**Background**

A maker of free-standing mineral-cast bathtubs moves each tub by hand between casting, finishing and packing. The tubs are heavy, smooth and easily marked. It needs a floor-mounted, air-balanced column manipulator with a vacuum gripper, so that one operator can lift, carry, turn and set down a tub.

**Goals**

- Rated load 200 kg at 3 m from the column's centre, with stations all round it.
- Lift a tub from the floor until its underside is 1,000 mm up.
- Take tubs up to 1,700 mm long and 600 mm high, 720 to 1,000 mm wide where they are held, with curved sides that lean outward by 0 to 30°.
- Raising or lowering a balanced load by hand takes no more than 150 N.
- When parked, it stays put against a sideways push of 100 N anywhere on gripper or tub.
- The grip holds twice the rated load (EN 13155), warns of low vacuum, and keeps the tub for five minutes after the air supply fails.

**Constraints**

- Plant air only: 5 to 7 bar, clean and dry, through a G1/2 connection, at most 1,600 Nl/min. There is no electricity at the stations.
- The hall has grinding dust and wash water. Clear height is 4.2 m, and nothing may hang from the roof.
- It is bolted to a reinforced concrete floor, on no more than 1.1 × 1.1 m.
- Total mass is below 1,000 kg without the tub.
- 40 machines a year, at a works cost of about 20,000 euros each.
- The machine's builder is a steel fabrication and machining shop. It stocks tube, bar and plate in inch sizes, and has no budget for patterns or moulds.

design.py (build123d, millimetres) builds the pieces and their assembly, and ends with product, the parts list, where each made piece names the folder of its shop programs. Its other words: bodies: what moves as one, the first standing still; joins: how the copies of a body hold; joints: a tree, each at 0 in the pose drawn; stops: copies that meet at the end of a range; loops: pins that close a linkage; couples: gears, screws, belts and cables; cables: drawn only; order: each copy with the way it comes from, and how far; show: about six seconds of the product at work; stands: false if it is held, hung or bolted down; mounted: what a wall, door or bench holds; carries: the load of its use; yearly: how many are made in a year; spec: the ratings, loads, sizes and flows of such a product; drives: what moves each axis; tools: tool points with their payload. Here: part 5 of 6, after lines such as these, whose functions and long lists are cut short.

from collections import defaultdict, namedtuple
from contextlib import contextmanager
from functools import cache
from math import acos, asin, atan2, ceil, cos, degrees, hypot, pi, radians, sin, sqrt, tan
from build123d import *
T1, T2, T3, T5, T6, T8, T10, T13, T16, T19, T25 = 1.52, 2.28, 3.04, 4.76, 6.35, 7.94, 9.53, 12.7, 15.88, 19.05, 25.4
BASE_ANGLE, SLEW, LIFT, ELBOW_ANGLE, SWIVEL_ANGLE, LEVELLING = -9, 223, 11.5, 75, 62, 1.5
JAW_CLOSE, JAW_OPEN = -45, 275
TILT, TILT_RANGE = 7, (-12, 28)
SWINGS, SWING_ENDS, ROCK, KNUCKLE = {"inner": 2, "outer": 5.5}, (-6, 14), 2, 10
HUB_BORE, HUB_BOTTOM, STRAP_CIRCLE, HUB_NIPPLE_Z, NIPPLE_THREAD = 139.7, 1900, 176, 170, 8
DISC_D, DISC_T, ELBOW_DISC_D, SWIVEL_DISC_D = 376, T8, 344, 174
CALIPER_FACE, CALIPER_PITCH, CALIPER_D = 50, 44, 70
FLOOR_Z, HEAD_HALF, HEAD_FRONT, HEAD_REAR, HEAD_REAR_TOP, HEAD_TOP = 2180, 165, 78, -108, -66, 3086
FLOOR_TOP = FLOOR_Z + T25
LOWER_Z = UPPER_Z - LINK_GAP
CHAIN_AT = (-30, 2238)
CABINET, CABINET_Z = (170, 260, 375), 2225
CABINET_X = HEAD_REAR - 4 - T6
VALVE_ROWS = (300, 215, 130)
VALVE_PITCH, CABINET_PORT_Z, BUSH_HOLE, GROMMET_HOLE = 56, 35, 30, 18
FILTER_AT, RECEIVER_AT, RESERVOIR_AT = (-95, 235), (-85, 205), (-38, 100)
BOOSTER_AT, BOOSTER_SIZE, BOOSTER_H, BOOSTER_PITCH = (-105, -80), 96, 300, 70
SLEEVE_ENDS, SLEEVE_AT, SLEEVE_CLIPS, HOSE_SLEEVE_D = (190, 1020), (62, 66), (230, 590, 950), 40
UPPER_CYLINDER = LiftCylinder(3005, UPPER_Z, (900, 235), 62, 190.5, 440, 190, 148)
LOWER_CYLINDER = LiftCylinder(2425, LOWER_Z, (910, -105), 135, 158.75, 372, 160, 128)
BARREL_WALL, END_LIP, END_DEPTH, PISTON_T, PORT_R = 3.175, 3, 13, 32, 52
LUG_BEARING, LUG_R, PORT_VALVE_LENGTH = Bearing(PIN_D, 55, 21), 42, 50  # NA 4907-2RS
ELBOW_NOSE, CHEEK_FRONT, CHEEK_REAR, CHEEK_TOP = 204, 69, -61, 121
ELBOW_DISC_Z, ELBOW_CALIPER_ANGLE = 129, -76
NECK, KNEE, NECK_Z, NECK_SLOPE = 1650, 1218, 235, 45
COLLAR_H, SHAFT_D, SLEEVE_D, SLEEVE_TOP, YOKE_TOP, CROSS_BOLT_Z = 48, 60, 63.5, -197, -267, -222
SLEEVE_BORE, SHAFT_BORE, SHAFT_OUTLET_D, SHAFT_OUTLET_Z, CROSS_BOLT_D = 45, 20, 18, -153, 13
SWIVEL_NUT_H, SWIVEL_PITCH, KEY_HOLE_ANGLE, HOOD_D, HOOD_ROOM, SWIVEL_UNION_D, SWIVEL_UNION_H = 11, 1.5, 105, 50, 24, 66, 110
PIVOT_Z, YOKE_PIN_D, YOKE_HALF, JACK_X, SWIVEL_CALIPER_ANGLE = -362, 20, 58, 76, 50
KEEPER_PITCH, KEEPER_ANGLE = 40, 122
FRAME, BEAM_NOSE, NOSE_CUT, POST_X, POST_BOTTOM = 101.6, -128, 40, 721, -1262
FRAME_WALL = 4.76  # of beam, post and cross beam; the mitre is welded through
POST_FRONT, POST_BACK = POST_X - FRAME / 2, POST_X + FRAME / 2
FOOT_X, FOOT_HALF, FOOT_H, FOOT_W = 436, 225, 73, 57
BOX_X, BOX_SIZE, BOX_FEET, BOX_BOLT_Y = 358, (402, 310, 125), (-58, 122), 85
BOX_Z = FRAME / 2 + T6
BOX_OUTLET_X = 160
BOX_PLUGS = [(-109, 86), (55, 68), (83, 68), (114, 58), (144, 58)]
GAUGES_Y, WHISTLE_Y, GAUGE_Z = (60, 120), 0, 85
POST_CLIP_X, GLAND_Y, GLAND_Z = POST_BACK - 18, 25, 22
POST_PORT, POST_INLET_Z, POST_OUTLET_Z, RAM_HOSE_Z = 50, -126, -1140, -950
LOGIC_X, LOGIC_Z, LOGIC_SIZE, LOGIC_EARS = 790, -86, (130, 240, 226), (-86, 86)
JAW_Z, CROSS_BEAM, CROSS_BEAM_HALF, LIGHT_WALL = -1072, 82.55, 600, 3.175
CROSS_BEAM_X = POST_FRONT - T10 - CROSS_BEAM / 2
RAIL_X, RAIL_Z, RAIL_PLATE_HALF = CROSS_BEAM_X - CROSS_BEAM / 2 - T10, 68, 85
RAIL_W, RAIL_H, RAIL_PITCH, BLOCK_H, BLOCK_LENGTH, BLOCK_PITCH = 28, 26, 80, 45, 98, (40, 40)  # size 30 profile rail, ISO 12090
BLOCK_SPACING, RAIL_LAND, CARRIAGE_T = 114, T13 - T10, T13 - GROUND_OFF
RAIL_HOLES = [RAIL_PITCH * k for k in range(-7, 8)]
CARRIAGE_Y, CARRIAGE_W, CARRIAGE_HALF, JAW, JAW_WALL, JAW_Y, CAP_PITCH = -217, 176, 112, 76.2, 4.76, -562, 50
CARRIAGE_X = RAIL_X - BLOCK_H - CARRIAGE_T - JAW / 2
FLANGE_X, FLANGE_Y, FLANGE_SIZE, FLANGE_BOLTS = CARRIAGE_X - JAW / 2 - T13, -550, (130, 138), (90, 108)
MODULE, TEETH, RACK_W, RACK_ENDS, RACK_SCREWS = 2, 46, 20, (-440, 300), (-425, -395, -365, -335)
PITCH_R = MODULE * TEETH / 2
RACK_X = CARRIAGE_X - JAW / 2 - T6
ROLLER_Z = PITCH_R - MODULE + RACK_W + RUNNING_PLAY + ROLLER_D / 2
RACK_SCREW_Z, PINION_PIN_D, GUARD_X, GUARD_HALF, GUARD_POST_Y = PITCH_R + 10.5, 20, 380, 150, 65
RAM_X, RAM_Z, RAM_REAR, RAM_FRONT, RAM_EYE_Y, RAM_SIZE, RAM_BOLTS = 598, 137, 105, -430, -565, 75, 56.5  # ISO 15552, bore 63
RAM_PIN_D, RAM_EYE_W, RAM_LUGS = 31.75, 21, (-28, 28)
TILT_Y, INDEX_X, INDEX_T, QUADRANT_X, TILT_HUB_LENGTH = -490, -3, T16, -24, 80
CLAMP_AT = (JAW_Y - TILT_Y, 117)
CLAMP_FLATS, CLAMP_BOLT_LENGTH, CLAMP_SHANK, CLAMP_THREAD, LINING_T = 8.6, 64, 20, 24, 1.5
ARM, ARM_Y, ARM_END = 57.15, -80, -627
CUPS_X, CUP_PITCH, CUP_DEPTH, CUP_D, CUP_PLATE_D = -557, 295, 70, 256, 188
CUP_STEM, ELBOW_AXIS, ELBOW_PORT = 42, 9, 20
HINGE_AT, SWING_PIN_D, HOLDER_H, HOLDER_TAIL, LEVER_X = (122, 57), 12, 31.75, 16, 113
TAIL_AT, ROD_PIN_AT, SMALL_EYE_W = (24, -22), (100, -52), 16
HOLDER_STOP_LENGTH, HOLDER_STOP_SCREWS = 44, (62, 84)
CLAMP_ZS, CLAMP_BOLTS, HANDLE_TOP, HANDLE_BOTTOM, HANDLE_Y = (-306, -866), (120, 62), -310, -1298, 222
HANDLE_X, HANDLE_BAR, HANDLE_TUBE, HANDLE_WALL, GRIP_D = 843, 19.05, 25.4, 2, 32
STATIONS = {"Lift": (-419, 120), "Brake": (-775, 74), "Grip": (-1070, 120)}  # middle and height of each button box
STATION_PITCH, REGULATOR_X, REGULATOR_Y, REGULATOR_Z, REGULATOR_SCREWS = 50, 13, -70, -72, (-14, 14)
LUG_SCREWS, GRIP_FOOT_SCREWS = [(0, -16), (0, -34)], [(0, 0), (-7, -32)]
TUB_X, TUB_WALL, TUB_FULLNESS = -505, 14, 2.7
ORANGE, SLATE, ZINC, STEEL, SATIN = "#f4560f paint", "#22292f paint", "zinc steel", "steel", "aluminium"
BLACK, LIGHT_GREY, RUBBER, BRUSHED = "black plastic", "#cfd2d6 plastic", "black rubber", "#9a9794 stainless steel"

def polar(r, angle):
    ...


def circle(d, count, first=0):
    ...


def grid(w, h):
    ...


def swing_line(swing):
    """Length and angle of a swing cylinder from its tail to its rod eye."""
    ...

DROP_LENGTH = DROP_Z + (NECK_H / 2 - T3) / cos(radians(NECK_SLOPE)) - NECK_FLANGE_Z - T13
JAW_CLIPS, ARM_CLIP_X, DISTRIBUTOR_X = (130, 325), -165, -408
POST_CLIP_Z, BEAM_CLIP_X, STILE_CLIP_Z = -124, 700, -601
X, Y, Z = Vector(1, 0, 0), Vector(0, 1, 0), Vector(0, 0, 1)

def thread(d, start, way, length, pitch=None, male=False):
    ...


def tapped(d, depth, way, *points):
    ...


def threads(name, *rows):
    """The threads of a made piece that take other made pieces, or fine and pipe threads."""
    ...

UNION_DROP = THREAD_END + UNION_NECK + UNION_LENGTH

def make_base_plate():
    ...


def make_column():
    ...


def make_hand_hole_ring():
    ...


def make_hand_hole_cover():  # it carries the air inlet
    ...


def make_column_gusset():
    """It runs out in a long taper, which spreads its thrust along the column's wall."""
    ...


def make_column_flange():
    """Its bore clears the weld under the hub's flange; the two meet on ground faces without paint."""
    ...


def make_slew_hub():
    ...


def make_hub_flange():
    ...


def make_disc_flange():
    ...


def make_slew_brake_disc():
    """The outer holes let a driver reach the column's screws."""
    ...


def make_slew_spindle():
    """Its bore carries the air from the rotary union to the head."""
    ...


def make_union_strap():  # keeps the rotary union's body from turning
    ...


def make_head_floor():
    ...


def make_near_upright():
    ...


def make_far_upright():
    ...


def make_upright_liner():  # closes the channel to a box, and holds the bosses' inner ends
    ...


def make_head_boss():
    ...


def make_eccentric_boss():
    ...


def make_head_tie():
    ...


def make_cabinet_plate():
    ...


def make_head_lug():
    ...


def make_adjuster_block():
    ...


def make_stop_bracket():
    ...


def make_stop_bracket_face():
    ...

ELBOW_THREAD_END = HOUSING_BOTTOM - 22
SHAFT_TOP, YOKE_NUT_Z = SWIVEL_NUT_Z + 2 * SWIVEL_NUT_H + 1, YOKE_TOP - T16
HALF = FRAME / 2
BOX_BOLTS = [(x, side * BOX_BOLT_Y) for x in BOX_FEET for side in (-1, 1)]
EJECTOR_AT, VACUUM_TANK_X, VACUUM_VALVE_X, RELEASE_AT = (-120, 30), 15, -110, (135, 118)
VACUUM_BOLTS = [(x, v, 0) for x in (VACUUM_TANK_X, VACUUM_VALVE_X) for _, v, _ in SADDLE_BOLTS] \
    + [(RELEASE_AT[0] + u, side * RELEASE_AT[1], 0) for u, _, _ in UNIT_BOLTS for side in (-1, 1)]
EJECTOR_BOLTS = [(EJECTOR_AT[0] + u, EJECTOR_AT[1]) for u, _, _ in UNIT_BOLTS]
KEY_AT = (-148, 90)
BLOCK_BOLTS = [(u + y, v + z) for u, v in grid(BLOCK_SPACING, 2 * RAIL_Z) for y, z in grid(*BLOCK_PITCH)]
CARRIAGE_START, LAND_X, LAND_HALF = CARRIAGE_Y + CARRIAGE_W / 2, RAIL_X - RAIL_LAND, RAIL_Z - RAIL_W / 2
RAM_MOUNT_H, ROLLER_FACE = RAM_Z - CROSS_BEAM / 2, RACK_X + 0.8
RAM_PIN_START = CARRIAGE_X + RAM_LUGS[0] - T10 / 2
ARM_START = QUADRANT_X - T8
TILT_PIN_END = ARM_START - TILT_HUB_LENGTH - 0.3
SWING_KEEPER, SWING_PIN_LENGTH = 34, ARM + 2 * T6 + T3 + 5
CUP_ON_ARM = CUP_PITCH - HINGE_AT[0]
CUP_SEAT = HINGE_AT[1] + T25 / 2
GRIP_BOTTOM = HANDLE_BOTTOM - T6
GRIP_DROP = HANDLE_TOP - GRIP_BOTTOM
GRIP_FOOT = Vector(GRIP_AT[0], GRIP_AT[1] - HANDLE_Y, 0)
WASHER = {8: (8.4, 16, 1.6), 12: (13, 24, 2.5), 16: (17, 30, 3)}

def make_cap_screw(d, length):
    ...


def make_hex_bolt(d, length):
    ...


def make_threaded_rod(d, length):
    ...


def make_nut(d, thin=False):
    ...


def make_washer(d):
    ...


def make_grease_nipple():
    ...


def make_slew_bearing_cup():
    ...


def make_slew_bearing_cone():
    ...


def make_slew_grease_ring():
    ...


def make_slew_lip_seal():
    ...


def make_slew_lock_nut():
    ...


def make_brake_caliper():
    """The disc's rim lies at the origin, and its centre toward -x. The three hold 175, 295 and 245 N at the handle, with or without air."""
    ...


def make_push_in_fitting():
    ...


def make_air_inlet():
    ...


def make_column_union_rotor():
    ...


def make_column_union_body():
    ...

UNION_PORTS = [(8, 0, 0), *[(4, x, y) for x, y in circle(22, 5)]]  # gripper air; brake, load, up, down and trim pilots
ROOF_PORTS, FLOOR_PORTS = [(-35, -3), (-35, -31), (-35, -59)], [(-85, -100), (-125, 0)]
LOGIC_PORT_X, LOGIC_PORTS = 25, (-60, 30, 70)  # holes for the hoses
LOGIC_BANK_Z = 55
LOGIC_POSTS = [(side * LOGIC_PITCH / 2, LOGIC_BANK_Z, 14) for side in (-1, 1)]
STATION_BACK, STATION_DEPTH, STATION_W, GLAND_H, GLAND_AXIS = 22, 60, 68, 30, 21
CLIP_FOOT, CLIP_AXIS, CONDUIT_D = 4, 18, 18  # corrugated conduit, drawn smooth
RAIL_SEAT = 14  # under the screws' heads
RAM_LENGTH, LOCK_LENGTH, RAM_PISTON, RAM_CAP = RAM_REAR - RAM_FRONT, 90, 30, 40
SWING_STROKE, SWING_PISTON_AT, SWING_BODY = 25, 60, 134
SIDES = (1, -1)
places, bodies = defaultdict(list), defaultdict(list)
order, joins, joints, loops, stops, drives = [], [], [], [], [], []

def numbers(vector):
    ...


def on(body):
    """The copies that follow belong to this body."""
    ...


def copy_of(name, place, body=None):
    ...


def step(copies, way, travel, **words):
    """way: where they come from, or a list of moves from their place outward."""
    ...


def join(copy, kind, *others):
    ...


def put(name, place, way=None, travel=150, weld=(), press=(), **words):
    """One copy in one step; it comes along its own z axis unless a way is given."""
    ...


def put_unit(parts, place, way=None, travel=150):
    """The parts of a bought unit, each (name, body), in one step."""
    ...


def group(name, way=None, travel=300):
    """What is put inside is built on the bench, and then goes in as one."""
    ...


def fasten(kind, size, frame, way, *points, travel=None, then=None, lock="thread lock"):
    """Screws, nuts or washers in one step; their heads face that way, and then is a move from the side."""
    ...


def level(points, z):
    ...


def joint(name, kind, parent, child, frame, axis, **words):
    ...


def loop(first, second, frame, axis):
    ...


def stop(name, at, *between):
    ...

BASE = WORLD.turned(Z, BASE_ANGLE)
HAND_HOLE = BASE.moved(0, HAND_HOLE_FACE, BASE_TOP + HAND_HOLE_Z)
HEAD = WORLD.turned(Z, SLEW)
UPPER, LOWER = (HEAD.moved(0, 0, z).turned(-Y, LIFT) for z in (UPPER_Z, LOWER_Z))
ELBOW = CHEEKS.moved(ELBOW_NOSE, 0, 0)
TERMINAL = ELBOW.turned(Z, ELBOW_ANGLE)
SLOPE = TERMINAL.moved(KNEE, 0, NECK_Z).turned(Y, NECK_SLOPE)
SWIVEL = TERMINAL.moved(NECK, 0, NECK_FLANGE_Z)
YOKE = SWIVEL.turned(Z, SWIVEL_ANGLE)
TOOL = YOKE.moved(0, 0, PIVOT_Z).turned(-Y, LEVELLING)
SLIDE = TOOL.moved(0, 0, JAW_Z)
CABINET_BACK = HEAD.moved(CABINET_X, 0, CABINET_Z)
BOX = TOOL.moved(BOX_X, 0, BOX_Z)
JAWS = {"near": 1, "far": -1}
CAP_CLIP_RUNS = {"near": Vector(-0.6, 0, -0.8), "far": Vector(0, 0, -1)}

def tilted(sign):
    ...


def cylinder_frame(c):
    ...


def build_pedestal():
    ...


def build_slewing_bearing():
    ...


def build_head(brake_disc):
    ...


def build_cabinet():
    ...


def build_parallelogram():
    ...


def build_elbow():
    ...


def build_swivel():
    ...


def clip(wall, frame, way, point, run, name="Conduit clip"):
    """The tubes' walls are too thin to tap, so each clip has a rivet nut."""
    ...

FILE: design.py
def build_frame():
    """The welded C-frame with its cross beam."""
    beam = put("Beam", TOOL.along(X, x=Z))
    post = put("Post", TOOL.along(Z, POST_X, 0, 0), TOOL.way(X - Z), weld=beam)
    put("Beam nose", TOOL.flat(X, Z), TOOL.way(-X), weld=beam)
    for side in SIDES:
        put("Pivot doubler", TOOL.flat(X, Z, 0, side * (HALF + T6 / 2), 0), TOOL.way(Y * side), weld=beam)
        put("Corner plate", TOOL.flat(X, Z, POST_X, side * (HALF + T6 / 2), 0), TOOL.way(Y * side), weld=(beam, post))
    for x in (-JACK_X, JACK_X):
        put("Jack pad", TOOL.flat(X, Y, x, 0, HALF + T6 / 2), weld=beam)
    for x in BOX_FEET:
        put("Box bearer", BOX.flat(X, Y, x, 0, -T6 / 2), weld=beam)
    for z in LOGIC_EARS:
        put("Logic box bracket", TOOL.flat(X, Y, POST_BACK, 0, LOGIC_Z + z), TOOL.way(X), weld=post)
    arm = put("Foot arm", TOOL.flat(X, Y, 0, 0, POST_BOTTOM - T6 / 2), TOOL.way(-Z), weld=post)
    foot = put("Foot", TOOL.flat(Y, Z, FOOT_X, 0, POST_BOTTOM + T6), TOOL.way(Z), weld=arm)
    put("Foot rib", TOOL.flat(Y, Z, FOOT_X, 0, POST_BOTTOM), TOOL.way(-Z), weld=(arm, foot))
    for side in SIDES:
        put("Foot gusset", TOOL.flat(-X, Z, POST_FRONT, side * (HALF - 2 * FRAME_WALL - T6 / 2), POST_BOTTOM), TOOL.way(Z), weld=(arm, post, foot))
    seat = put("Cross beam seat", SLIDE.flat(Y, Z, POST_FRONT - T10 / 2, 0, 0), TOOL.way(-X), weld=post)
    with group("cross beam", TOOL.way(-X), 100):
        tube = put("Cross beam", SLIDE.along(Y, CROSS_BEAM_X, T3 - CROSS_BEAM_HALF, 0))
        plate = put("Rail plate", SLIDE.flat(-Y, Z, RAIL_X + T10, 0, 0), TOOL.way(-X), weld=tube)
        for side in SIDES:
            put("Cross beam cap", SLIDE.flat(X, Z, CROSS_BEAM_X, side * (CROSS_BEAM_HALF - T3 / 2), 0), TOOL.way(Y * side), weld=tube)
            for y, way in ((CROSS_BEAM_HALF - 12, -Z), (RAIL_PITCH * 2.5, -Z), (RAIL_PITCH * 6.5, Z)):
                put("Rail gusset", SLIDE.flat(X, way, RAIL_X + T10, side * y, way.Z * CROSS_BEAM / 2), TOOL.way(way + X), weld=(tube, plate))
            put("Guard post", SLIDE.along(-X, LAND_X, side * GUARD_POST_Y, 0), weld=plate)
        put("Pinion post", SLIDE.along(-X, LAND_X, 0, 0), weld=plate)
        foot = put("Ram foot", SLIDE.flat(X, Z, RAM_X, RAM_REAR + T13 / 2, RAM_Z), TOOL.way(Z), weld=tube)
        put("Ram gusset", SLIDE.flat(Y, Z, RAM_X, RAM_REAR + T13, CROSS_BEAM / 2), TOOL.way(Z), weld=(tube, foot))
        put("Ram saddle", SLIDE.flat(X, Z, CROSS_BEAM_X - 8, RAM_FRONT + 45, (CROSS_BEAM / 2 + RAM_Z - RAM_SIZE / 2) / 2), TOOL.way(Z), weld=tube)
    join(tube, "weld", seat)
    for way, point in ((X, (POST_BACK, 0, POST_INLET_Z)), (X, (POST_BACK, 0, POST_OUTLET_Z)), (Y, (POST_X, HALF, RAM_HOSE_Z))):
        put("Post grommet", TOOL.along(way, *point), travel=20, press=post)
    for side in SIDES:
        clip(beam, TOOL, Z, (BEAM_CLIP_X, side * GLAND_Y, HALF), X)
        clip(post, TOOL, Y * side, (POST_CLIP_X, side * HALF, POST_CLIP_Z), Z)


def build_slide():
    on("tool")
    for z in (RAIL_Z, -RAIL_Z):
        put("Guide rail", SLIDE.along(-X, RAIL_X, 0, z), travel=220)
        fasten("Cap screw", (8, 25), SLIDE, -X, *[(RAIL_X - RAIL_SEAT, y, z) for y in RAIL_HOLES], travel=200)
        for name, sign in JAWS.items():
            on(f"{name} carriage")
            for y in (CARRIAGE_Y + BLOCK_SPACING / 2, CARRIAGE_Y - BLOCK_SPACING / 2):
                put("Guide block", SLIDE.along(-X, RAIL_X, sign * y, z), TOOL.way(-Y * sign), 510)
        on("tool")
        for side in SIDES:
            put("Rail stop", SLIDE.flat(X, Z * (z / RAIL_Z), RAIL_X + T10 / 2, side * (CROSS_BEAM_HALF + T6 / 2), z), TOOL.way(Y * side), 30)
            fasten("Cap screw", (5, 16), SLIDE, Y * side, (RAIL_X + T10 / 2, side * (CROSS_BEAM_HALF + T6), z))
    axis = SLIDE.moved(RAM_X, RAM_REAR, RAM_Z)
    ram = [copy_of("Jaw cylinder", axis.along(-Y)), copy_of("Rod lock", axis.along(-Y)),
           copy_of("Jaw cylinder rod", axis.along(-Y, 0, RAM_EYE_Y - RAM_REAR, 0), "near carriage")]
    step(ram, TOOL.way(Z), 150)
    fasten("Cap screw", (8, 90), axis, -Y, *[(x, 14 - RAM_LENGTH, z) for x, z in grid(RAM_BOLTS, RAM_BOLTS)], travel=200)
    fasten("Cap screw", (8, 25), axis, Y, *[(x, T13, z) for x, z in grid(RAM_BOLTS, RAM_BOLTS)])

    with group("roller bar", TOOL.way(-X), 80):
        put("Roller bar", SLIDE.flat(Y, Z, ROLLER_FACE + T8 / 2, 0, 0))
        for z in (-ROLLER_Z, ROLLER_Z):
            put("Rack roller", SLIDE.along(-X, ROLLER_FACE, 0, z), travel=30)
            fasten("Nut", 6, SLIDE, X, (ROLLER_FACE + T8, 0, z))
    on("pinion")
    hub = SLIDE.moved(RACK_X - RACK_W / 2, 0, 0)
    pinion = put("Pinion", hub.flat(Y, Z), TOOL.way(-X), 60)
    on("tool")
    put("Small pin washer", hub.along(-X, -RACK_W / 2 - 0.2 - T3 / 2, 0, 0), travel=30)
    fasten("Button screw", (8, 16), hub, -X, (-RACK_W / 2 - 0.2 - T3, 0, 0))

    racks, caps = {}, {}
    for name, sign in JAWS.items():
        on(f"{name} carriage")
        frame, face = SLIDE.turned(X, 90 - 90 * sign), CARRIAGE_X + JAW / 2
        with group(f"{name} carriage", TOOL.way(-X), 200):
            tube = put("Carriage tube", frame.along(-Y, CARRIAGE_X, CARRIAGE_START, 0))
            plate = put("Carriage plate", frame.flat(Y, Z, face + CARRIAGE_T / 2, CARRIAGE_Y, 0), frame.way(X), weld=tube)
            caps[name] = put("Carriage cap", frame.flat(X, Z, CARRIAGE_X, T3 / 2 - CROSS_BEAM_HALF, 0), frame.way(-Y), weld=tube)
            for y, z in grid(BLOCK_SPACING, JAW):
                way = Z if z > 0 else -Z
                put("Carriage gusset", frame.flat(X, way, face, CARRIAGE_Y + y, z), frame.way(way - X), weld=(tube, plate))
            put("Rack holder", frame.flat(Y, Z, RACK_X + T6 / 2, 0, 0), frame.way(-X), weld=tube)
            put("Carriage flange", frame.flat(Y, Z, FLANGE_X + T13 / 2, FLANGE_Y, 0), frame.way(-X), weld=tube)
            if sign > 0:
                eye_frame = frame.moved(CARRIAGE_X, RAM_EYE_Y, RAM_Z)
                lugs = [put("Ram lug", eye_frame.flat(Y, Z, x, 0, 0), frame.way(Z), weld=tube) for x in RAM_LUGS]
                put("Ram lug web", eye_frame.flat(X, Z, 0, 0, (JAW / 2 - RAM_Z - RAM_PIN_D / 2 - 1) / 2), frame.way(Z), weld=(tube, *lugs))
                put("Ram pin", frame.along(X, RAM_PIN_START, RAM_EYE_Y, RAM_Z), weld=lugs)
        fasten("Washer", 8, frame, -X, *[(face, CARRIAGE_Y + y, z) for y, z in BLOCK_BOLTS], travel=130)
        fasten("Cap screw", (8, 25), frame, -X, *[(face - WASHER[8][2], CARRIAGE_Y + y, z) for y, z in BLOCK_BOLTS], travel=130)
        if sign > 0:
            end = RAM_X + RAM_EYE_W / 2
            put("Small pin washer", frame.along(X, end + T3 / 2, RAM_EYE_Y, RAM_Z), travel=30)
            fasten("Button screw", (8, 16), frame, X, (end + T3, RAM_EYE_Y, RAM_Z))
        joint(f"{name} jaw", "slide", "tool", f"{name} carriage", frame.moved(RAIL_X, CARRIAGE_Y, RAIL_Z), -Y, range=[JAW_CLOSE, JAW_OPEN])
    for name, sign in JAWS.items():
        on(f"{name} carriage")
        frame = SLIDE.turned(X, 90 - 90 * sign)
        racks[name] = put("Rack", frame.flat(Y, Z, RACK_X - RACK_W / 2, 0, 0), TOOL.way(-X), 60)
        fasten("Cap screw", (6, 30), frame, -X, *[(RACK_X - RACK_W, y, RACK_SCREW_Z) for y in RACK_SCREWS], travel=120)
        clip(caps[name], SLIDE, -Y * sign, (CARRIAGE_X + CAP_PITCH / 2, -sign * CROSS_BEAM_HALF, 0), CAP_CLIP_RUNS[name])
    on("tool")
    put("Pinion guard", SLIDE.flat(X, Z, GUARD_X, 0, 0), TOOL.way(-X), 80)
    fasten("Button screw", (6, 12), SLIDE, -X, *[(GUARD_X, side * GUARD_POST_Y, 0) for side in SIDES])
    joint("pinion", "hinge", "tool", "pinion", hub, X)
    drives.append({"joint": "near jaw", "by": [ram[0], ram[2]], "rated": 1680, "peak": 1960, "speed": 50, "brake": True})
    travel = radians(PITCH_R)
    return [{"follows": "pinion", "drive": "near jaw", "ratio": 1 / travel, "between": [pinion, racks["near"]]},
            {"follows": "far jaw", "drive": "pinion", "ratio": travel, "between": [racks["far"], pinion]}]


def fit_cup(frame):
    """frame lies on the holder's face, with y toward the tub."""
    rubber, _ = put_unit([("Suction cup", None), ("Cup plate", None)], frame.along(Y), travel=60)
    fasten("Nut", 16, frame, -Y, (0, -T25, 0), travel=18)
    put("Cup elbow", frame.along(-Y, 0, -CUP_STEM, 0, x=-Z), travel=10)
    return rubber


def keep_pin(name, frame, way, start, keeper_at, toward, pitch, screw):
    """A pin with a welded flag, which one screw holds."""
    with group(f"{name} {len(places[name]) + 1}", frame.way(way), 170):
        copy = put(name, frame.along(way, *(way * start)))
        put(f"{name} keeper", frame.flat(toward, way.cross(toward), *(way * (keeper_at + T3 / 2))), frame.way(way), 30, weld=copy)
    fasten("Cap screw", screw, frame, way, toward * pitch + way * (keeper_at + T3))


def rocked(arm):
    """The frame of a swing arm, as its cup holder lies on the tub."""
    return arm.moved(LEVER_X, 0, 0).turned(Z, ROCK).moved(-LEVER_X, 0, 0)


def build_swing_arm(jaw, label, head, swing):
    """head is the cup head's frame, with x toward this arm."""
    body, knuckle, hinge = f"{label} cup arm", f"{label} cup", head.moved(*HINGE_AT, 0)
    frame, bar_z, (length, angle) = hinge.turned(Z, swing), HOLDER_H / 2, swing_line(swing)
    line = head.moved(*TAIL_AT, 0).turned(Z, angle)
    parts = [copy_of("Swing cylinder", line.along(X, x=Z), f"{label} swing cylinder"),
             copy_of("Swing cylinder rod", line.along(X, length, 0, 0, x=Z), f"{label} swing rod")]
    step(parts, line.way(X), 160)
    on(jaw)
    put("Tail screw", line.along(-Z, 0, 0, SMALL_EYE_W / 2), travel=70)
    on(body)
    with group(body, head.way(X), 100):
        hub = put("Swing hub", frame.along(Z, 0, 0, 0.3 - ARM / 2))
        put("Lower swing bar", frame.flat(X, Y, 0, 0, -bar_z - T10 / 2), frame.way(-Z), 40, weld=hub)
        put("Upper swing bar", frame.flat(X, Y, 0, 0, bar_z + T6 / 2), frame.way(Z), 40, weld=hub)
        for way in (Z, -Z):
            put("Swing bush", frame.along(way, 0, 0, way.Z * (ARM / 2 - 20.3)), travel=40, press=hub)
        end_stop = put("Holder stop", frame.along(Z, 0, 0, bar_z), frame.way(Y), 50)
        fasten("Cap screw", (5, 16), frame, Z, *[(x, 0, bar_z + T6) for x in HOLDER_STOP_SCREWS])
        on(knuckle)
        holder = put("Outer cup holder", rocked(frame).flat(X, Z, CUP_ON_ARM, 0, 0), frame.way(X), 60)
        on(body)
        linings = [put("Friction washer", frame.along(way, LEVER_X, 0, way.Z * (bar_z - LINING_T)), frame.way(Y), 50) for way in (Z, -Z)]
        put("Cup clamp lever", frame.along(Z, LEVER_X, 0, bar_z + T6, x=-X), travel=60)
    on(jaw)
    keep_pin("Swing pin", hinge, Z, -ARM / 2 - T6 - 2, ARM / 2 + T6, -X, SWING_KEEPER, (5, 10))
    on(body)
    put("Rod eye screw", frame.along(Z, *ROD_PIN_AT, -bar_z), travel=70)
    on(knuckle)
    fit_cup(rocked(frame).moved(CUP_ON_ARM, T25 / 2, 0))
    joint(f"{label} cup swing", "hinge", jaw, body, hinge, Z, range=[end - swing for end in SWING_ENDS])
    ends = [-KNUCKLE - ROCK, KNUCKLE - ROCK]
    joint(f"{label} cup knuckle", "hinge", body, knuckle, frame.moved(LEVER_X, 0, 0), Z, range=ends, after={"near jaw": 150}, holds_by=[holder, linings[0]])
    for at in ends:
        stop(f"{label} cup knuckle", at, holder, end_stop)
    joint(f"{label} swing cylinder pivot", "hinge", jaw, f"{label} swing cylinder", line, Z)
    joint(f"{label} swing stroke", "slide", f"{label} swing cylinder", f"{label} swing rod", line.moved(SWING_BODY, 0, 0), X)
    loop(f"{label} swing rod", body, line.moved(length, 0, 0), Z)
    drives.append({"joint": f"{label} cup swing", "by": parts, "rated": 26, "peak": 31, "speed": 40})


def build_jaw(name, sign):
    carriage, jaw = f"{name} carriage", f"{name} jaw"
    fixed, frame = SLIDE.side(Y, sign), tilted(sign)
    pivot, head = fixed.moved(0, TILT_Y, 0), frame.moved(CUPS_X, 0, 0)
    on(carriage)
    with group(f"{name} jaw root", TOOL.way(-X), 60):
        tube = put("Jaw tube", fixed.along(X, INDEX_X + INDEX_T, JAW_Y, 0, x=Z))
        put("Jaw flange", fixed.flat(Y, Z, FLANGE_X - T13 / 2, FLANGE_Y, 0), TOOL.way(X), weld=tube)
        plate = put("Index plate", pivot.flat(Y, Z, INDEX_X + INDEX_T / 2, 0, 0), TOOL.way(-X), weld=tube)
        put("Tilt pin", pivot.along(-X, INDEX_X, 0, 0), weld=plate)
    fasten("Hex bolt", (12, 25), fixed, -X, *[(FLANGE_X - T13, FLANGE_Y + y, z) for y, z in grid(*FLANGE_BOLTS)])
    for x in JAW_CLIPS:
        clip(tube, fixed, -Z, (x, JAW_Y, -JAW / 2), X)

    on(jaw)
    with group(jaw, TOOL.way(-X), 150):
        quadrant = put("Quadrant", frame.flat(Y, Z, QUADRANT_X - T8 / 2, 0, 0))
        hub = put("Tilt hub", frame.along(-X, ARM_START, 0, 0), weld=quadrant)
        arm = put("Jaw arm", frame.along(-X, ARM_START, ARM_Y, 0, x=Z), weld=quadrant)
        put("Jaw arm cap", frame.flat(Y, Z, ARM_END - T3 / 2, ARM_Y, 0), frame.way(-X), weld=arm)
        for way in (Z, -Z):
            put("Hub plate", frame.flat(X, Y, 0, 0, way.Z * (ARM + T6) / 2), frame.way(way), weld=(arm, quadrant, hub))
        upper = put("Upper head plate", head.flat(X, Y, 0, 0, (ARM + T6) / 2), frame.way(Z), weld=arm)
        for side in SIDES:
            put("Tail post", head.along(-Z, side * TAIL_AT[0], TAIL_AT[1], ARM / 2), weld=upper)
        holder = put("Middle cup holder", head.flat(X, Z, 0, HINGE_AT[1], 0), frame.way(-Z), weld=upper)
        lower = put("Lower head plate", head.flat(X, Y, 0, 0, -(ARM + T6) / 2), frame.way(-Z), weld=(arm, holder))
        put("Tube grommet", head.along(-Z, 0, CUP_SEAT - CUP_STEM - ELBOW_AXIS, -ARM / 2 - T6), travel=20, press=lower)
        for x in (0, TILT_HUB_LENGTH - 25):
            put("Pivot bush", frame.along(-X, ARM_START - x, 0, 0), travel=100, press=hub)
        clip(arm, frame, -Z, (ARM_CLIP_X, ARM_Y, -ARM / 2), X)
        clip(arm, frame, -Z, (DISTRIBUTOR_X, ARM_Y, -ARM / 2), X, "Cup distributor")
        cup = fit_cup(head.moved(0, CUP_SEAT, 0))
        for label, side in (("inner", 1), ("outer", -1)):
            build_swing_arm(jaw, f"{name} {label}", head.side(X, side), SWINGS[label])
    on(carriage)
    put("Pin washer", pivot.along(-X, TILT_PIN_END - T5 / 2, 0, 0), travel=30)
    fasten("Hex bolt", (12, 25), pivot, -X, (TILT_PIN_END - T5, 0, 0))
    linings = [put("Friction washer", pivot.along(way, x, *CLAMP_AT), TOOL.way(Z), 100) for way, x in ((X, QUADRANT_X), (-X, ARM_START))]
    put("Clamp spacer", pivot.along(X, QUADRANT_X + LINING_T, *CLAMP_AT), TOOL.way(Z), 100)
    bolt = put("Tilt clamp bolt", pivot.along(-X, ARM_START - LINING_T, *CLAMP_AT, x=Z), travel=80)
    put("Tilt clamp lever", pivot.along(X, INDEX_X + INDEX_T, *CLAMP_AT, x=Vector(0, -0.9, 0.4)), travel=40)
    joint(f"{name} jaw tilt", "hinge", carriage, jaw, pivot, X, range=list(TILT_RANGE), after={"near jaw": 150}, holds_by=[quadrant, linings[0]])
    threads("Tilt clamp bolt", thread(10, (0, 0, -CLAMP_BOLT_LENGTH), Z, CLAMP_THREAD, male=True))
    for at in TILT_RANGE:
        stop(f"{name} jaw tilt", at, quadrant, bolt)
    return cup


def build_boxes():
    on("tool")
    length, width, height = BOX_SIZE
    with group("vacuum box", TOOL.way(Z), 60):
        tray = put("Vacuum box", BOX.along(Z))
        for side in SIDES:
            end = put("Gauge panel" if side > 0 else "Vacuum box end", BOX.flat(Y, Z, side * (length - T1) / 2, 0, 0), BOX.way(X * side), weld=tray)
            put("Lid tab", BOX.flat(X, Y, side * (length / 2 - T1 - 12), 0, height - T5 / 2), weld=end)
        for side, y in grid(2, 2 * GLAND_Y):
            put("Conduit gland", BOX.along(X * side, side * length / 2, y, GLAND_Z), travel=30)
            put("Gland nut", BOX.along(-X * side, side * (length / 2 - T1), y, GLAND_Z), [BOX.way((-30 * side, 0, 0)), BOX.way((0, 0, 130))])
        for name, y in (*[("Vacuum gauge", y) for y in GAUGES_Y], ("Warning whistle", WHISTLE_Y)):
            put(name, BOX.along(X, length / 2, y, GAUGE_Z), travel=30)
            put("Gland nut", BOX.along(-X, length / 2 - T1, y, GAUGE_Z), [BOX.way((-30, 0, 0)), BOX.way((0, 0, 130))])
        units = [("Vacuum tank", VACUUM_TANK_X, 0), ("Vacuum sensor", VACUUM_VALVE_X, 0), *[("Release valve", RELEASE_AT[0], side * RELEASE_AT[1]) for side in SIDES]]
        for name, x, y in units:
            put(name, BOX.along(Z, x, y, T1))
        fasten("Button screw", (5, 8), BOX, -Z, *VACUUM_BOLTS)
        for side in SIDES:
            put("Vacuum ejector", BOX.along(-Y * side, EJECTOR_AT[0], side * (width / 2 - T1), EJECTOR_AT[1]), BOX.way(Z))
            fasten("Button screw", (5, 8), BOX, Y * side, *[(x, side * width / 2, z) for x, z in EJECTOR_BOLTS])
        for x, z in BOX_PLUGS:
            put("Box plug", BOX.along(-Y, x, -width / 2, z), travel=20, press=tray)
        put("Box key holder", BOX.along(-Y, KEY_AT[0], -width / 2, KEY_AT[1]), travel=20)
        fasten("Button screw", (5, 12), BOX, Y, (KEY_AT[0], T1 - width / 2, KEY_AT[1]))
    fasten("Cap screw", (6, 10), BOX, Z, *level(BOX_BOLTS, T1), travel=150)
    put("Hose bush", BOX.along(Z, BOX_OUTLET_X, 0, T1), press=tray)
    put("Vacuum box lid", BOX.flat(X, Y, 0, 0, height + T1 / 2), travel=30)
    fasten("Button screw", (5, 8), BOX, Z, *level(circle(length - 2 * T1 - 24, 2), height + T1))

    frame = TOOL.moved(LOGIC_X, 0, LOGIC_Z)
    put("Logic box", frame.along(X), travel=60)
    for side in SIDES:  # liquid thread lock would crack the polycarbonate
        fasten("Button screw", (6, 16), frame, Y * side, *[(14, side * (LOGIC_SIZE[1] / 2 + T5), z) for z in LOGIC_EARS], lock="nylon patch")
    put("Logic valves", frame.along(X), travel=100)
    fasten("Cap screw", (5, 12), frame, X, *[(x + 4, y, z) for y, z, x in LOGIC_POSTS], travel=100)
    put("Logic box lid", frame.along(X), travel=30)


def stations_of(side):
    """Each hand has its buttons; the brake selector is on the near side only."""
    return [(name, at) for name, at in STATIONS.items() if side < 0 or name != "Brake"]


def build_handle():
    on("tool")
    frame, back, under = TOOL.moved(HANDLE_X, 0, 0), POST_BACK + T10, HANDLE_TOP - HANDLE_TUBE / 2
    with group("handle", TOOL.way(X), 100):
        bow = put("Handle bow", frame.along(Z, 0, 0, HANDLE_TOP))
        stub = put("Handle stub", frame.along(X, 0, 0, HANDLE_TOP, x=Z), TOOL.way(-X), weld=bow)
        put("Clamp plate", TOOL.flat(Y, Z, back - T10 / 2, 0, CLAMP_ZS[0]), TOOL.way(-X), weld=stub)
        put("Regulator lug", frame.flat(X, Z, 0, REGULATOR_Y - T5, under), TOOL.way(-Z), weld=bow)
        stiles = [put("Handle stile", frame.along(Z, 0, side * HANDLE_Y, HANDLE_TOP), TOOL.way(-Z), weld=bow) for side in SIDES]
        stay = put("Handle stay", frame.flat(X, Y, 0, 0, CLAMP_ZS[1]), TOOL.way(-X), weld=stiles)
        put("Clamp plate", TOOL.flat(Y, Z, back - T10 / 2, 0, CLAMP_ZS[1]), TOOL.way(-X), weld=stay)
        put("Handle sill", frame.flat(X, Y, 0, 0, HANDLE_BOTTOM - T6 / 2), TOOL.way(-Z), weld=stiles)
        for side in SIDES:
            half = frame.side(Y, side)
            foot = half.moved(0, HANDLE_Y, GRIP_BOTTOM)
            put("Tube insert", foot.along(Z, *GRIP_FOOT), TOOL.way(-Z), 30, weld=bow)
            put("Grip sleeve", foot.along(Z, *GRIP_FOOT), TOOL.way(-Z), GRIP_DROP, press=bow)
            put("Grip foot", foot.flat(X, Y, 0, 0, -T3 / 2), TOOL.way(-Z), 30)
            fasten("Button screw", (6, 10), foot, -Z, *level(GRIP_FOOT_SCREWS, -T3), GRIP_FOOT - Z * T3)
            for name, (z, _) in stations_of(side):
                seat, kind = half.moved(HANDLE_BAR / 2, HANDLE_Y, z), "Selector" if name == "Brake" else "Button"
                parts = [copy_of(f"{kind} box {part}", seat.along(X)) for part in ("base", "lid")]
                parts += [copy_of("Brake selector", seat.along(X, STATION_DEPTH, 0, 0))] if name == "Brake" else \
                    [copy_of("Push button", seat.along(X, STATION_DEPTH, 0, 22 * k)) for k in SIDES]
                step(parts, TOOL.way(X), 150)
                fasten("Cap screw", (5, 30), seat, -X, *[(-HANDLE_BAR, 0, k * STATION_PITCH / 2) for k in SIDES], travel=80)
            put("Conduit clip", half.along(X, HANDLE_BAR / 2, HANDLE_Y, STILE_CLIP_Z, x=Z), travel=30)
            fasten("Button screw", (5, 30), half, X, (HANDLE_BAR / 2 + CLIP_FOOT, HANDLE_Y, STILE_CLIP_Z), travel=70)
            fasten("Nut", 5, half, -X, (-HANDLE_BAR / 2, HANDLE_Y, STILE_CLIP_Z))
        put("Regulator plate", frame.flat(X, Z, 0, REGULATOR_Y, under), TOOL.way(Y), 30)
        fasten("Button screw", (5, 10), frame, -Y, *[(x, REGULATOR_Y - 1.5 * T5, under + z) for x, z in LUG_SCREWS])
        seat = frame.moved(REGULATOR_X, REGULATOR_Y - T5 / 2, under + REGULATOR_Z)
        put("Trim regulator", seat.along(-Y), [seat.way((0, -5, 0)), seat.way((200, 0, 0))])
        fasten("Cap screw", (5, 25), seat, -Y, *[(x, -20, 0) for x in REGULATOR_SCREWS], travel=50, then=(200, 0, 0))
    for z in CLAMP_ZS:
        put("Clamp plate", TOOL.flat(Y, Z, POST_FRONT - T10 / 2, 0, z), [TOOL.way((-3, 0, 0)), TOOL.way((0, 0, 100))])
        fasten("Cap screw", (8, 130), TOOL, X, *[(back, y, z + h) for y, h in grid(*CLAMP_BOLTS)])
        fasten("Nut", 8, TOOL, -X, *[(POST_FRONT - T10, y, z + h) for y, h in grid(*CLAMP_BOLTS)], travel=11)


def build_tool():
    on("tool")
    with group("gripper", -Z, 150):
        build_frame()
        build_handle()
        couples = build_slide()
        cups = [build_jaw(name, sign) for name, sign in JAWS.items()]
        build_boxes()
    on("tool")
    outer = YOKE_HALF + T13
    keep_pin("Yoke pin", YOKE.moved(0, 0, PIVOT_Z), -Y, -outer - 2, outer, Vector(cos(radians(KEEPER_ANGLE)), 0, sin(radians(KEEPER_ANGLE))), KEEPER_PITCH, (6, 12))
    for x in (-JACK_X, JACK_X):  # they set the tool level and lock it, so the pivot is not listed as a joint
        tip = PIVOT_Z + (HALF + T6) / cos(radians(LEVELLING)) + (x + 6) * tan(radians(LEVELLING))
        fasten("Set screw", (12, 55), YOKE, Z, (x, 0, tip + 55), travel=50)
        fasten("Nut", 12, YOKE, Z, (x, 0, YOKE_TOP), travel=20)
    threads("Yoke plate", *tapped(12, T16, Z, *[(x, 0, -T16 / 2) for x in (-JACK_X, JACK_X)]))
    put("Bathtub", TOOL.along(Z, TUB_X, 0, 0), TOOL.way(Z), 500)
    return couples, cups


O_RINGS = {}
ANCHOR_COPIES = build_pedestal()
build_head(build_slewing_bearing())
build_parallelogram()
build_elbow()
build_cabinet()
build_swivel()
COUPLES, MIDDLE_CUPS = build_tool()
CUPS = [f"Cup plate-{k + 1}" for k in range(len(places["Cup plate"]))]


# ================================================================ hoses
# The machine has no electrics. Its one supply is plant air at the column's inlet: 5 to 7 bar, and 1400 Nl/min while it lifts at full speed.
# - main line, 12: inlet, rotary union, slew spindle, filter regulator, booster, whose check valves keep the reserve in, receiver at 9 bar, manifold;
#   all that follows is fed from the manifold, and so from the receiver;
# - balance: the two regulators (empty tool, loaded tool, which the handle's trim regulator biases), the selector, the lift valve, which the
#   handle's up and down buttons pilot, and the relay's pilot with its reservoir. The relay fills both lift cylinders through the blocking valve,
#   which a pilot line from the manifold holds open, and through a hose-burst valve in each port;
# - brakes, 6 and 4: springs apply them. The selector on the handle pilots the brake valve, which releases the slew and elbow calipers;
#   the tool's manifold releases the third;
# - gripper air at 6 bar, 10, and a multi-tube with five pilots (brake, load, up, down, trim), 12: links, elbow spindle, terminal arm, the six ports
#   of the swivel union; from its rotor a sleeve of six tubes, 14, to the manifold in the vacuum box; then logic box and handle;
# - vacuum, 10, for each jaw: ejector with check valve, one chamber of the tank, release valve, conduit, distributor. A gauge and a vacuum switch
#   read the cups' side. Over 60 % the switches let the selector take the load's pressure; under it they sound the whistle and bar the up button.
#   At the leak test's limit of 0.5 Nl/min a jaw, receiver and tank hold 200 kg for five minutes without supply;
# - release valves, jaw cylinder, its rod lock and the four swing cylinders: from the logic bank. With both hands on the buttons it selects the
#   empty tool's pressure, so that the tub is set down, then vents and blows off the cups, and then opens the jaws.
# A conduit or multi-tube is drawn as one hose, and the push-in fittings on bought units are left out

cables = []


def run(body, frame, *points):
    """Points of a hose on one body, each (x, y, z) or (x, y, z, heading)."""
    return [(body, frame.at(*p[:3]), frame.way(p[3]) if len(p) > 3 else None) for p in points]


def hose(d, *runs, finish=RUBBER):
    stations, through = [station for part in runs for station in part], []
    for k, (body, point, heading) in enumerate(stations):
        if heading is None:
            before, after = point - stations[k - 1][1], stations[k + 1][1] - point
            heading = before.normalized() * after.length + after.normalized() * before.length
        through.append([body, numbers(point), numbers(heading.normalized())])
    cables.append({"d": d, "finish": finish, "through": through})


def cabinet(*points):
    return run("head", CABINET_BACK, *points)


def head(*points):
    return run("head", HEAD, *points)


def tool(*points):
    return run("tool", TOOL, *points)


def lay_cabinet_hoses():
    roof, (x, z), (top, middle, low) = CABINET[2], RECEIVER_AT, VALVE_ROWS
    for d, y in ((6, 50), (6, 82), (4, 95), (10, -40), (4, -90)):  # manifold to the regulators, the trim's bias and the brake valve's pilot
        hose(d, cabinet((-28, y, middle + 21, Z), (-28, y, top - 21, Z)))
    for d, y in ((12, 76), (4, -90), (4, -30), (4, -22), (6, -12)):  # manifold to the relay, the selector's pilot, and the lift valve's pilots and supply
        hose(d, cabinet((-28, y, middle - 21, -Z), (-28, y, low + 21, -Z)))
    hose(6, cabinet((-28, -63, top, -Y), (-28, -75, top, -Y)))
    hose(4, cabinet((-62, 22, top - 21, -Z), (-62, -15, middle), (-58, -50, low + 55), (-38, -58, low + 21, -Z)))
    hose(4, cabinet((-62, 82, top - 21, -Z), (-74, 40, middle - 10), (-68, -55, low + 58), (-40, -74, low + 21, -Z)))
    for start, end in ((-47, -37), (13, 27)):  # selector, lift valve, relay
        hose(4, cabinet((-25, start, low, Y), (-25, end, low, Y)))
    hose(4, cabinet((-66, 65, low + 21, Z), (-58, 65, top + 15, Z), (*RESERVOIR_AT, roof, Z)))
    hose(12, cabinet((x, -CABINET[1] / 2 - 88, z - 184, -Z), (x, -158, -55, Y), (*FLOOR_PORTS[0], 0, Z), (-105, -92, middle - 70, Z), (-49, -80, middle, X)))
    hose(6, cabinet((-36, -108, top - 21, -Z), (-60, -116, middle, -Z), (-85, -114, low), (-132, -45, 80), (*FLOOR_PORTS[1], 0, -Z)),
         head((-252, 0, FLOOR_Z + 12, -Z), (-(DISC_D + CALIPER_D) / 2, 0, FLOOR_Z - 15, X)))

def lay_head_hoses():
    roof, can_z, middle, low = CABINET[2], UPPER_CYLINDER.pivot_z, *VALVE_ROWS[1:]
    filter_x, filter_z, filter_y = CABINET_X + FILTER_AT[0], CABINET_Z + FILTER_AT[1], CABINET[1] / 2 + 33
    hose(12, run("pedestal", HAND_HOLE, (0, T10 - 12, 0, -Y), (0, -56, -55, -Z), (0, -114, -122, -Y), (0, -170, -60, Z)),
         run("pedestal", BASE, (0, 0, HUB_BOTTOM - UNION_DROP, Z)))
    hose(12, head((0, 0, FLOOR_TOP + 20, Z), (-50, 50, 2350), (-78, 78, 2490, Z), (-89, 71, 2612, Z), (-96, 124, 2665, Y), (-98, 175, 2614, -Z),
                  (-95, 163, 2511, -Z), (filter_x + 68, filter_y, filter_z, -X)))
    hose(12, head((filter_x - 46, filter_y, filter_z, -X), (-312, filter_y, 2513, Z), (-266, 140, 2640), (-238, 60, 2730)),
         cabinet((BOOSTER_AT[0], BOOSTER_AT[1] + BOOSTER_SIZE / 2, roof + BOOSTER_H / 2, -Y)))
    hose(12, cabinet((BOOSTER_AT[0], BOOSTER_AT[1] - BOOSTER_SIZE / 2, roof + BOOSTER_H / 2, -Y), (-95, -222, roof + 112), (RECEIVER_AT[0], -252, roof, -Z)))
    hose(5, head((CHAIN_AT[0] - 5, HEAD_HALF + 3, CHAIN_AT[1], -X - Z), (-95, HEAD_HALF + 15, FLOOR_Z + 16), (-145, HEAD_HALF + 2, FLOOR_Z + 4)),
         cabinet((-40, CABINET[1] / 2 - 15, 0, Z)), finish=ZINC)  # a light chain, drawn smooth

    hose(12, cabinet((-60, 58, low - 21, -Z), (-62, 35, 59), (-8, 2, CABINET_PORT_Z, X)),
         head((-62, -6, 2325, Z), (-80, -20, 2700, Z), (-122, 90, 2965), (-110, 200, can_z, Y), (-48, 258, can_z, X)))
    hose(4, cabinet((-42, 20, middle - 21, -Z), (-42, 20, low - 21, -Z), (-8, -7, CABINET_PORT_Z, X)),
         head((-62, -16, 2325, Z), (-82, -30, 2700, Z), (-133, 88, 2965), (-122, 208, can_z, Y), (-48, 271, can_z, X)))
    front = UPPER_CYLINDER.start + UPPER_CYLINDER.length + T13 + 2 * END_LIP + PORT_VALVE_LENGTH
    hose(12, head((-48, 228, can_z, -X), (-102, 173, can_z + 12, -Y), (-95, 10, can_z + 55, -Y), (-20, -85, can_z + 62, X)),
         run("upper cylinder", cylinder_frame(UPPER_CYLINDER), (140, -122, 10, X), (front, -136, 0, X), (front + 42, -94, 0, Y), (front, -PORT_R, 0, -X)))
    rear = LOWER_CYLINDER.start + T13 - PORT_VALVE_LENGTH
    hose(12, head((-48, 206, can_z - 10, -X), (-102, 152, can_z - 18, -Y), (-88, 60, 2930), (-85, -65, 2700, -Z), (-75, -65, 2450, -Z)),
         run("lower cylinder", cylinder_frame(LOWER_CYLINDER), (0, -60, -55, X), (rear, -PORT_R, 0, X)))


def lay_arm_hoses():
    def along_links(port, start, y):
        return cabinet((port[0], *start, Z), (*port, CABINET[2], Z)) + head((-112, port[1], 2645, X), (0, port[1] + 35, LOWER_Z + 90, X)) \
            + run("lower link", LOWER, (SLEEVE_ENDS[0], SLEEVE_AT[0] + y, SLEEVE_AT[1], X), (SLEEVE_ENDS[1], SLEEVE_AT[0] + y, SLEEVE_AT[1], X))

    hose(HOSE_SLEEVE_D, run("lower link", LOWER, *[(x, *SLEEVE_AT, X) for x in SLEEVE_ENDS]))
    for d, port, row, y in ((12, ROOF_PORTS[0], 1, 6), (10, ROOF_PORTS[1], 0, -6)):
        hose(d, along_links(port, (port[1], VALVE_ROWS[row] + 21), y + 5),
             run("elbow", ELBOW, (-ELBOW_NOSE, 20 + y, -92, X), (-130, 8 + y, -118), (-45, y, -152, X), (0, y, ELBOW_THREAD_END, Z)),
             run("terminal arm", TERMINAL, (0, y, NECK_Z - 57, Z), (57, y, NECK_Z, X), (KNEE - 50, y, NECK_Z, X)),
             run("terminal arm", SLOPE, (50, y, 0, X)),
             run("terminal arm", SWIVEL, (-48, y, T13 + DROP_LENGTH - 35, X - Z), (0, y, DROP_LENGTH - 140, -Z),
                 (0, 11 * (y > 0), SWIVEL_UNION_H, -Z)))
    x, y = polar(ELBOW_DISC_D / 2, ELBOW_CALIPER_ANGLE)
    hose(6, along_links(ROOF_PORTS[2], (-82, VALVE_ROWS[0] + 21), -11),
         run("elbow", ELBOW, (-ELBOW_NOSE, -10, -92, X), (-120, -60, -114), (-110, -112, -68, Z), (-104, -112, 55, Z), (-65, -140, 100), (x - CALIPER_D / 2, y, 98, X)))


def lay_box_hoses():
    def box(*points):
        return run("tool", BOX, *points)

    inlet, outlet, wall = VACUUM_VALVE_X - 45, VACUUM_VALVE_X + 45, BOX_SIZE[0] / 2
    tank, (valve_x, valve_y), (ejector_x, ejector_z) = VACUUM_TANK_X, RELEASE_AT, EJECTOR_AT
    for d, x, y in UNION_PORTS:
        hose(d, run("tool", YOKE, (x, y, SHAFT_TOP + HOOD_ROOM, -Z), (0.6 * x, 0.6 * y, SHAFT_TOP, -Z), (0.45 * x, 0.45 * y, SHAFT_TOP - 40, -Z)))
    hose(14, run("tool", YOKE, (0, 0, SHAFT_TOP - 40, -Z), (0, -1.5, SHAFT_OUTLET_Z + 22, -Z), (0, 13, SHAFT_OUTLET_Z - 14, Y - Z), (0, 30, SHAFT_OUTLET_Z - 30, Y - Z),
                 (-24, 76, -213), (-78, 72, -243), (-109, 18, -276), (-90, -30, -293), (-40, -43, -294, X), (35, -43, -294, X)),
         box((-wall - GLAND_H, -GLAND_Y, GLAND_Z, X), (inlet, -GLAND_Y, GLAND_Z, X)))
    x, y = polar(SWIVEL_DISC_D / 2, SWIVEL_CALIPER_ANGLE)
    hose(4, box((inlet, GLAND_Y, GLAND_Z, -X), (-wall - GLAND_H, GLAND_Y, GLAND_Z, -X)), run("tool", YOKE, (114, 60, -245, Z), (x + CALIPER_D / 2, y, -196, -X)))
    hose(4, box((outlet, 0, 20, X), (tank + 45, 0, 14, X), (125, 0, 60), (wall - 10, WHISTLE_Y, GAUGE_Z, X)))
    for side, gauge_y in zip((-1, 1), GAUGES_Y):
        def half(*points):
            return run("tool", BOX.side(Y, side), *points)

        face = valve_y - 18
        hose(6, half((ejector_x + 25, 35, ejector_z, Y), (ejector_x + 25, BOX_SIZE[1] / 2 - T1 - 60, ejector_z, Y)))
        hose(10, half((ejector_x + 45, 112, ejector_z + 6, X), (tank - 38, 106, 47, X)))
        hose(10, half((tank + 38, 108, 47, X), (valve_x - 45, 108, 47, X)))
        hose(6, half((outlet, 32, 32, X), (tank - 20, 42, 12, X), (tank + 45, 44, 12, X), (valve_x - 35, face, 14, Y)))  # blow-off
        hose(4, half((outlet, 12, 34, X), (tank - 20, 12, 16, X), (tank + 40, 12, 16, X), (valve_x - 30, 50, 40), (valve_x - 20, face, 44, Y)))  # vacuum switch
        hose(4, half((wall - 10, GLAND_Y + 4, GLAND_Z + 4, -X), (valve_x + 39, 50, 20, Y), (valve_x + 39, face, 20, Y)))  # release pilot
        hose(4, half((valve_x + 15, valve_y, T1 + 54, Z)), box((valve_x + 24, (side * valve_y + gauge_y) / 2, GAUGE_Z - 3), (wall - 10, gauge_y, GAUGE_Z, X)))
        hose(10, half((outlet, GLAND_Y, 14, X), (tank + 45, GLAND_Y, 14, X), (wall - 12, GLAND_Y, GLAND_Z, X), (wall, GLAND_Y, GLAND_Z, X)))
        hose(10, half((BOX_OUTLET_X, face, 46, -Y), (BOX_OUTLET_X, 44, 46, -Y), (BOX_OUTLET_X, 6, 8, -Z), (BOX_OUTLET_X, 6, -16, -Z)),
             tool((BOX_X + BOX_OUTLET_X + 50, side * 12, -5, X), (POST_X - 80, side * 14, -5, X), (POST_X - 5, side * 11, -80, -Z), (POST_X - 5, side * 11, CONDUIT_TOP, -Z)))


def lay_tool_hoses():
    right, z = BOX_X + BOX_SIZE[0] / 2, BOX_Z + GLAND_Z
    conduit_x, floor = HANDLE_X + HANDLE_BAR / 2 + GLAND_AXIS, LOGIC_Z - LOGIC_SIZE[2] / 2
    port_x, bank = LOGIC_X + LOGIC_PORT_X, LOGIC_Z + LOGIC_BANK_Z - 38
    for side in SIDES:
        half = TOOL.side(Y, side)
        down = run("tool", half, (right, GLAND_Y, z, X), (BEAM_CLIP_X, GLAND_Y, HALF + CLIP_AXIS, X), (748, 56, 60), (757, 77, -10, -Z),
                   (POST_CLIP_X, HALF + CLIP_AXIS, POST_CLIP_Z, -Z))
        ends = [(middle + height / 2 + GLAND_H, middle - height / 2 - GLAND_H) for _, (middle, height) in stations_of(side)]
        entry = run("tool", half, (860, 200, -277), (conduit_x, HANDLE_Y, ends[0][0], -Z))
        if side < 0:
            hose(CONDUIT_D, down, run("tool", half, (756, 72, -205), (800, 112, -276)), entry)
        else:
            hose(CONDUIT_D, down, tool((712, 80, -200, -Z), (765, 80, -258, X), (port_x, LOGIC_PORTS[2], floor, Z), (port_x, 56, bank, Z)))
            hose(CONDUIT_D, tool((port_x, LOGIC_PORTS[1], bank, -Z), (port_x, LOGIC_PORTS[1], floor, -Z), (825, 95, -272, Y)), entry)
        for k, ((_, top), (bottom, _)) in enumerate(zip(ends, ends[1:])):
            held = [(conduit_x - GLAND_AXIS + CLIP_AXIS, HANDLE_Y, STILE_CLIP_Z, -Z)] * (k == 0)
            hose(CONDUIT_D, run("tool", half, (conduit_x, HANDLE_Y, top, -Z), *held, (conduit_x, HANDLE_Y, bottom, -Z)))
    trim_y, trim_z = REGULATOR_Y - T5 / 2 - 10, HANDLE_TOP - HANDLE_TUBE / 2 + REGULATOR_Z
    for k in SIDES:
        y = LOGIC_PORTS[0] + 3 * k
        hose(4, tool((port_x, y, bank, -Z), (port_x, y, floor, -Z), (796, trim_y + 3 * k, -300), (790, trim_y + 3 * k, -372), (HANDLE_X - 29, trim_y + 3 * k, trim_z, X)))

    def down_the_post(y, lift=0):
        return tool((LOGIC_X + 55, y, bank, -Z), (LOGIC_X, y, POST_INLET_Z + lift, -X), (POST_X + 22 - lift, y, POST_INLET_Z - 50, -Z))

    ram_side, ram_z = RAM_X + RAM_SIZE / 2, JAW_Z + RAM_Z
    hose(6, down_the_post(0, 8), tool((735, 0, RAM_HOSE_Z + 50, -Z), (716, HALF, RAM_HOSE_Z + 8, Y), (680, RAM_REAR - 20, ram_z, -X), (ram_side, RAM_REAR - 20, ram_z, -X)))
    for d, k, x, y in ((6, 0, ram_side, RAM_FRONT + LOCK_LENGTH + 20), (4, -8, ram_side + 6, RAM_FRONT + LOCK_LENGTH / 2)):
        hose(d, down_the_post(0, k), tool((743 - k, 0, RAM_HOSE_Z + 42 + k, -Z), (725, HALF, RAM_HOSE_Z - 2 + k, Y), (690, 95, -955 + k, -X), (654, 50, -950 + k, -Y),
                                          (662 - k, y + 32, -940 + k, -Y), (x, y, ram_z, -X)))
    # Each loop reaches its carriage with the jaws wide open
    slack = {"near": tool((835, -80, -1140, -Y), (815, -250, -1130), (815, -420, -1105), (775, -660, -1025))
             + run("near carriage", TOOL, (670, -735, -975), (575, -695, -995)),
             "far": tool((835, 80, -1130, Y), (790, 265, -1070), (640, 455, -1000))
             + run("far carriage", TOOL, (530, 565, -855), (475, 640, -875), (455, 650, -945))}
    for name, sign in JAWS.items():
        fixed, frame, y = SLIDE.side(Y, sign), tilted(sign), -sign * 11
        under_jaw, under_arm = -JAW / 2 - CLIP_AXIS, -ARM / 2 - CLIP_AXIS
        hose(4, down_the_post(y), tool((POST_X + 2, y, CONDUIT_TOP, -Z)))
        hose(CONDUIT_D, tool((POST_X - 3, y, CONDUIT_TOP, -Z), (POST_X - 10, y, POST_OUTLET_Z + 65, -Z), (POST_BACK, y, POST_OUTLET_Z, X)), slack[name],
             run(f"{name} carriage", fixed, (CARRIAGE_X + CAP_PITCH / 2, -CROSS_BEAM_HALF - CLIP_AXIS, 0, CAP_CLIP_RUNS[name]), (410, -588, -92),
                 *[(x, JAW_Y, under_jaw, -X) for x in JAW_CLIPS[::-1]], (-10, JAW_Y, -84, -X)),
             run(f"{name} jaw", frame, (ARM_CLIP_X, ARM_Y, under_arm, -X), (DISTRIBUTOR_X + 16, ARM_Y, under_arm, -X)))
        lay_cup_tubes(name, frame)


def lay_cup_tubes(name, frame):
    jaw, cups, back = f"{name} jaw", frame.moved(CUPS_X, 0, 0), CUP_STEM + ELBOW_AXIS

    def outlet(y, drop):
        return run(jaw, frame, (DISTRIBUTOR_X - 16, ARM_Y + y, -ARM / 2 - drop, -X))

    hose(10, outlet(0, 23), run(jaw, cups, (50, -68, -70), (6, -17, -81), (0, CUP_SEAT - back, -ELBOW_PORT - 15, Z), (0, CUP_SEAT - back, -ELBOW_PORT, Z)))
    for label, side, sag in (("inner", 1, [(45, -65, -54), (3, -15, -62, Y), (47, 38, -74), (185, 25, -150, X), (268, 28, -100)]),
                             ("outer", -1, [(20, -84, -54), (-70, -48, -60), (-160, -10, -110), (-250, 20, -150, -X), (-322, 30, -85)])):
        half = cups.side(X, side)
        arm = rocked(half.moved(*HINGE_AT, 0).turned(Z, SWINGS[label]))
        hose(10, outlet(12 * side, 23), run(jaw, cups, *sag), run(f"{name} {label} cup", arm, (CUP_ON_ARM, T25 / 2 - back, -ELBOW_PORT, Z)))
        hose(4, outlet(12 * side, 12), run(jaw, cups, (92, -52, -44) if side > 0 else (-30, -66, -44)),
             run(f"{name} {label} swing cylinder", half.moved(*TAIL_AT, 0).turned(Z, swing_line(SWINGS[label])[1]), (SWING_PISTON_AT - 12, 0, -17.5, Z)))


CONDUIT_TOP = -260
FLOWS = [{"of": "air", "bar": 7, "bore": 10, "in": numbers(BASE.at(0, 0, HUB_BOTTOM - UNION_DROP + 3)), "out": numbers(HEAD.at(0, 0, FLOOR_TOP + 17))}]
lay_cabinet_hoses()
lay_head_hoses()
lay_arm_hoses()
lay_box_hoses()
lay_tool_hoses()

if __name__ == "__main__":
    assembly = Compound(children=[
        *[place * make_base_plate() for place in places["Base plate"]],  # Base plate
        *[place * make_column() for place in places["Column"]],  # Column
        *[place * make_column_gusset() for place in places["Column gusset"]],  # Column gusset
        *[place * make_column_flange() for place in places["Column flange"]],  # Column flange
        *[place * make_hand_hole_ring() for place in places["Hand hole ring"]],  # Hand hole ring
        *[place * make_hand_hole_cover() for place in places["Hand hole cover"]],  # Hand hole cover
        *[place * make_cap_screw(6, 20) for place in places["Cap screw M6x20"]],  # Cap screw M6x20
        *[place * make_air_inlet() for place in places["Air inlet"]],  # Air inlet
        *[place * make_threaded_rod(16, 125) for place in places["Threaded rod M16x125"]],  # Threaded rod M16x125
        *[place * make_nut(16) for place in places["Nut M16"]],  # Nut M16
        *[place * make_washer(16) for place in places["Washer M16"]],  # Washer M16
        *[place * make_slew_hub() for place in places["Slew hub"]],  # Slew hub
        *[place * make_hub_flange() for place in places["Hub flange"]],  # Hub flange
        *[place * make_disc_flange() for place in places["Disc flange"]],  # Disc flange
        *[place * make_grease_nipple() for place in places["Grease nipple"]],  # Grease nipple
        *[place * make_slew_bearing_cup() for place in places["Slew bearing cup"]],  # Slew bearing cup
        *[place * make_slew_bearing_cone() for place in places["Slew bearing cone"]],  # Slew bearing cone
        *[place * make_slew_lip_seal() for place in places["Slew lip seal"]],  # Slew lip seal
        *[place * make_slew_brake_disc() for place in places["Slew brake disc"]],  # Slew brake disc
        *[place * make_hex_bolt(8, 16) for place in places["Hex bolt M8x16, thread lock"]],  # Hex bolt M8x16, thread lock
        *[place * make_slew_spindle() for place in places["Slew spindle"]],  # Slew spindle
        *[place * make_slew_grease_ring() for place in places["Slew grease ring"]],  # Slew grease ring
        *[place * make_slew_lock_nut() for place in places["Slew lock nut"]],  # Slew lock nut
        *[place * make_column_union_rotor() for place in places["Column union rotor"]],  # Column union rotor
        *[place * make_column_union_body() for place in places["Column union body"]],  # Column union body
        *[place * make_union_strap() for place in places["Union strap"]],  # Union strap
        *[place * make_cap_screw(8, 16) for place in places["Cap screw M8x16, thread lock"]],  # Cap screw M8x16, thread lock
        *[place * make_cap_screw(5, 10) for place in places["Cap screw M5x10"]],  # Cap screw M5x10
        *[place * make_cap_screw(16, 45) for place in places["Cap screw M16x45, thread lock"]],  # Cap screw M16x45, thread lock
        *[place * make_head_floor() for place in places["Head floor"]],  # Head floor
        *[place * make_near_upright() for place in places["Near upright"]],  # Near upright
        *[place * make_head_boss() for place in places["Head boss"]],  # Head boss
        *[place * make_eccentric_boss() for place in places["Eccentric boss"]],  # Eccentric boss
        *[place * make_upright_liner() for place in places["Upright liner"]],  # Upright liner
        *[place * make_adjuster_block() for place in places["Adjuster block"]],  # Adjuster block
        *[place * make_stop_bracket() for place in places["Stop bracket"]],  # Stop bracket
        *[place * make_stop_bracket_face() for place in places["Stop bracket face"]],  # Stop bracket face
        *[place * make_head_tie() for place in places["Head tie"]],  # Head tie
        *[place * make_far_upright() for place in places["Far upright"]],  # Far upright
        *[place * make_head_lug() for place in places["Head lug"]],  # Head lug
        *[place * make_cabinet_plate() for place in places["Cabinet plate"]],  # Cabinet plate
        *[place * make_cap_screw(16, 55) for place in places["Cap screw M16x55, thread lock"]],  # Cap screw M16x55, thread lock
        *[place * make_push_in_fitting() for place in places["Push-in fitting"]],  # Push-in fitting
        *[place * make_brake_caliper() for place in places["Brake caliper"]],  # Brake caliper
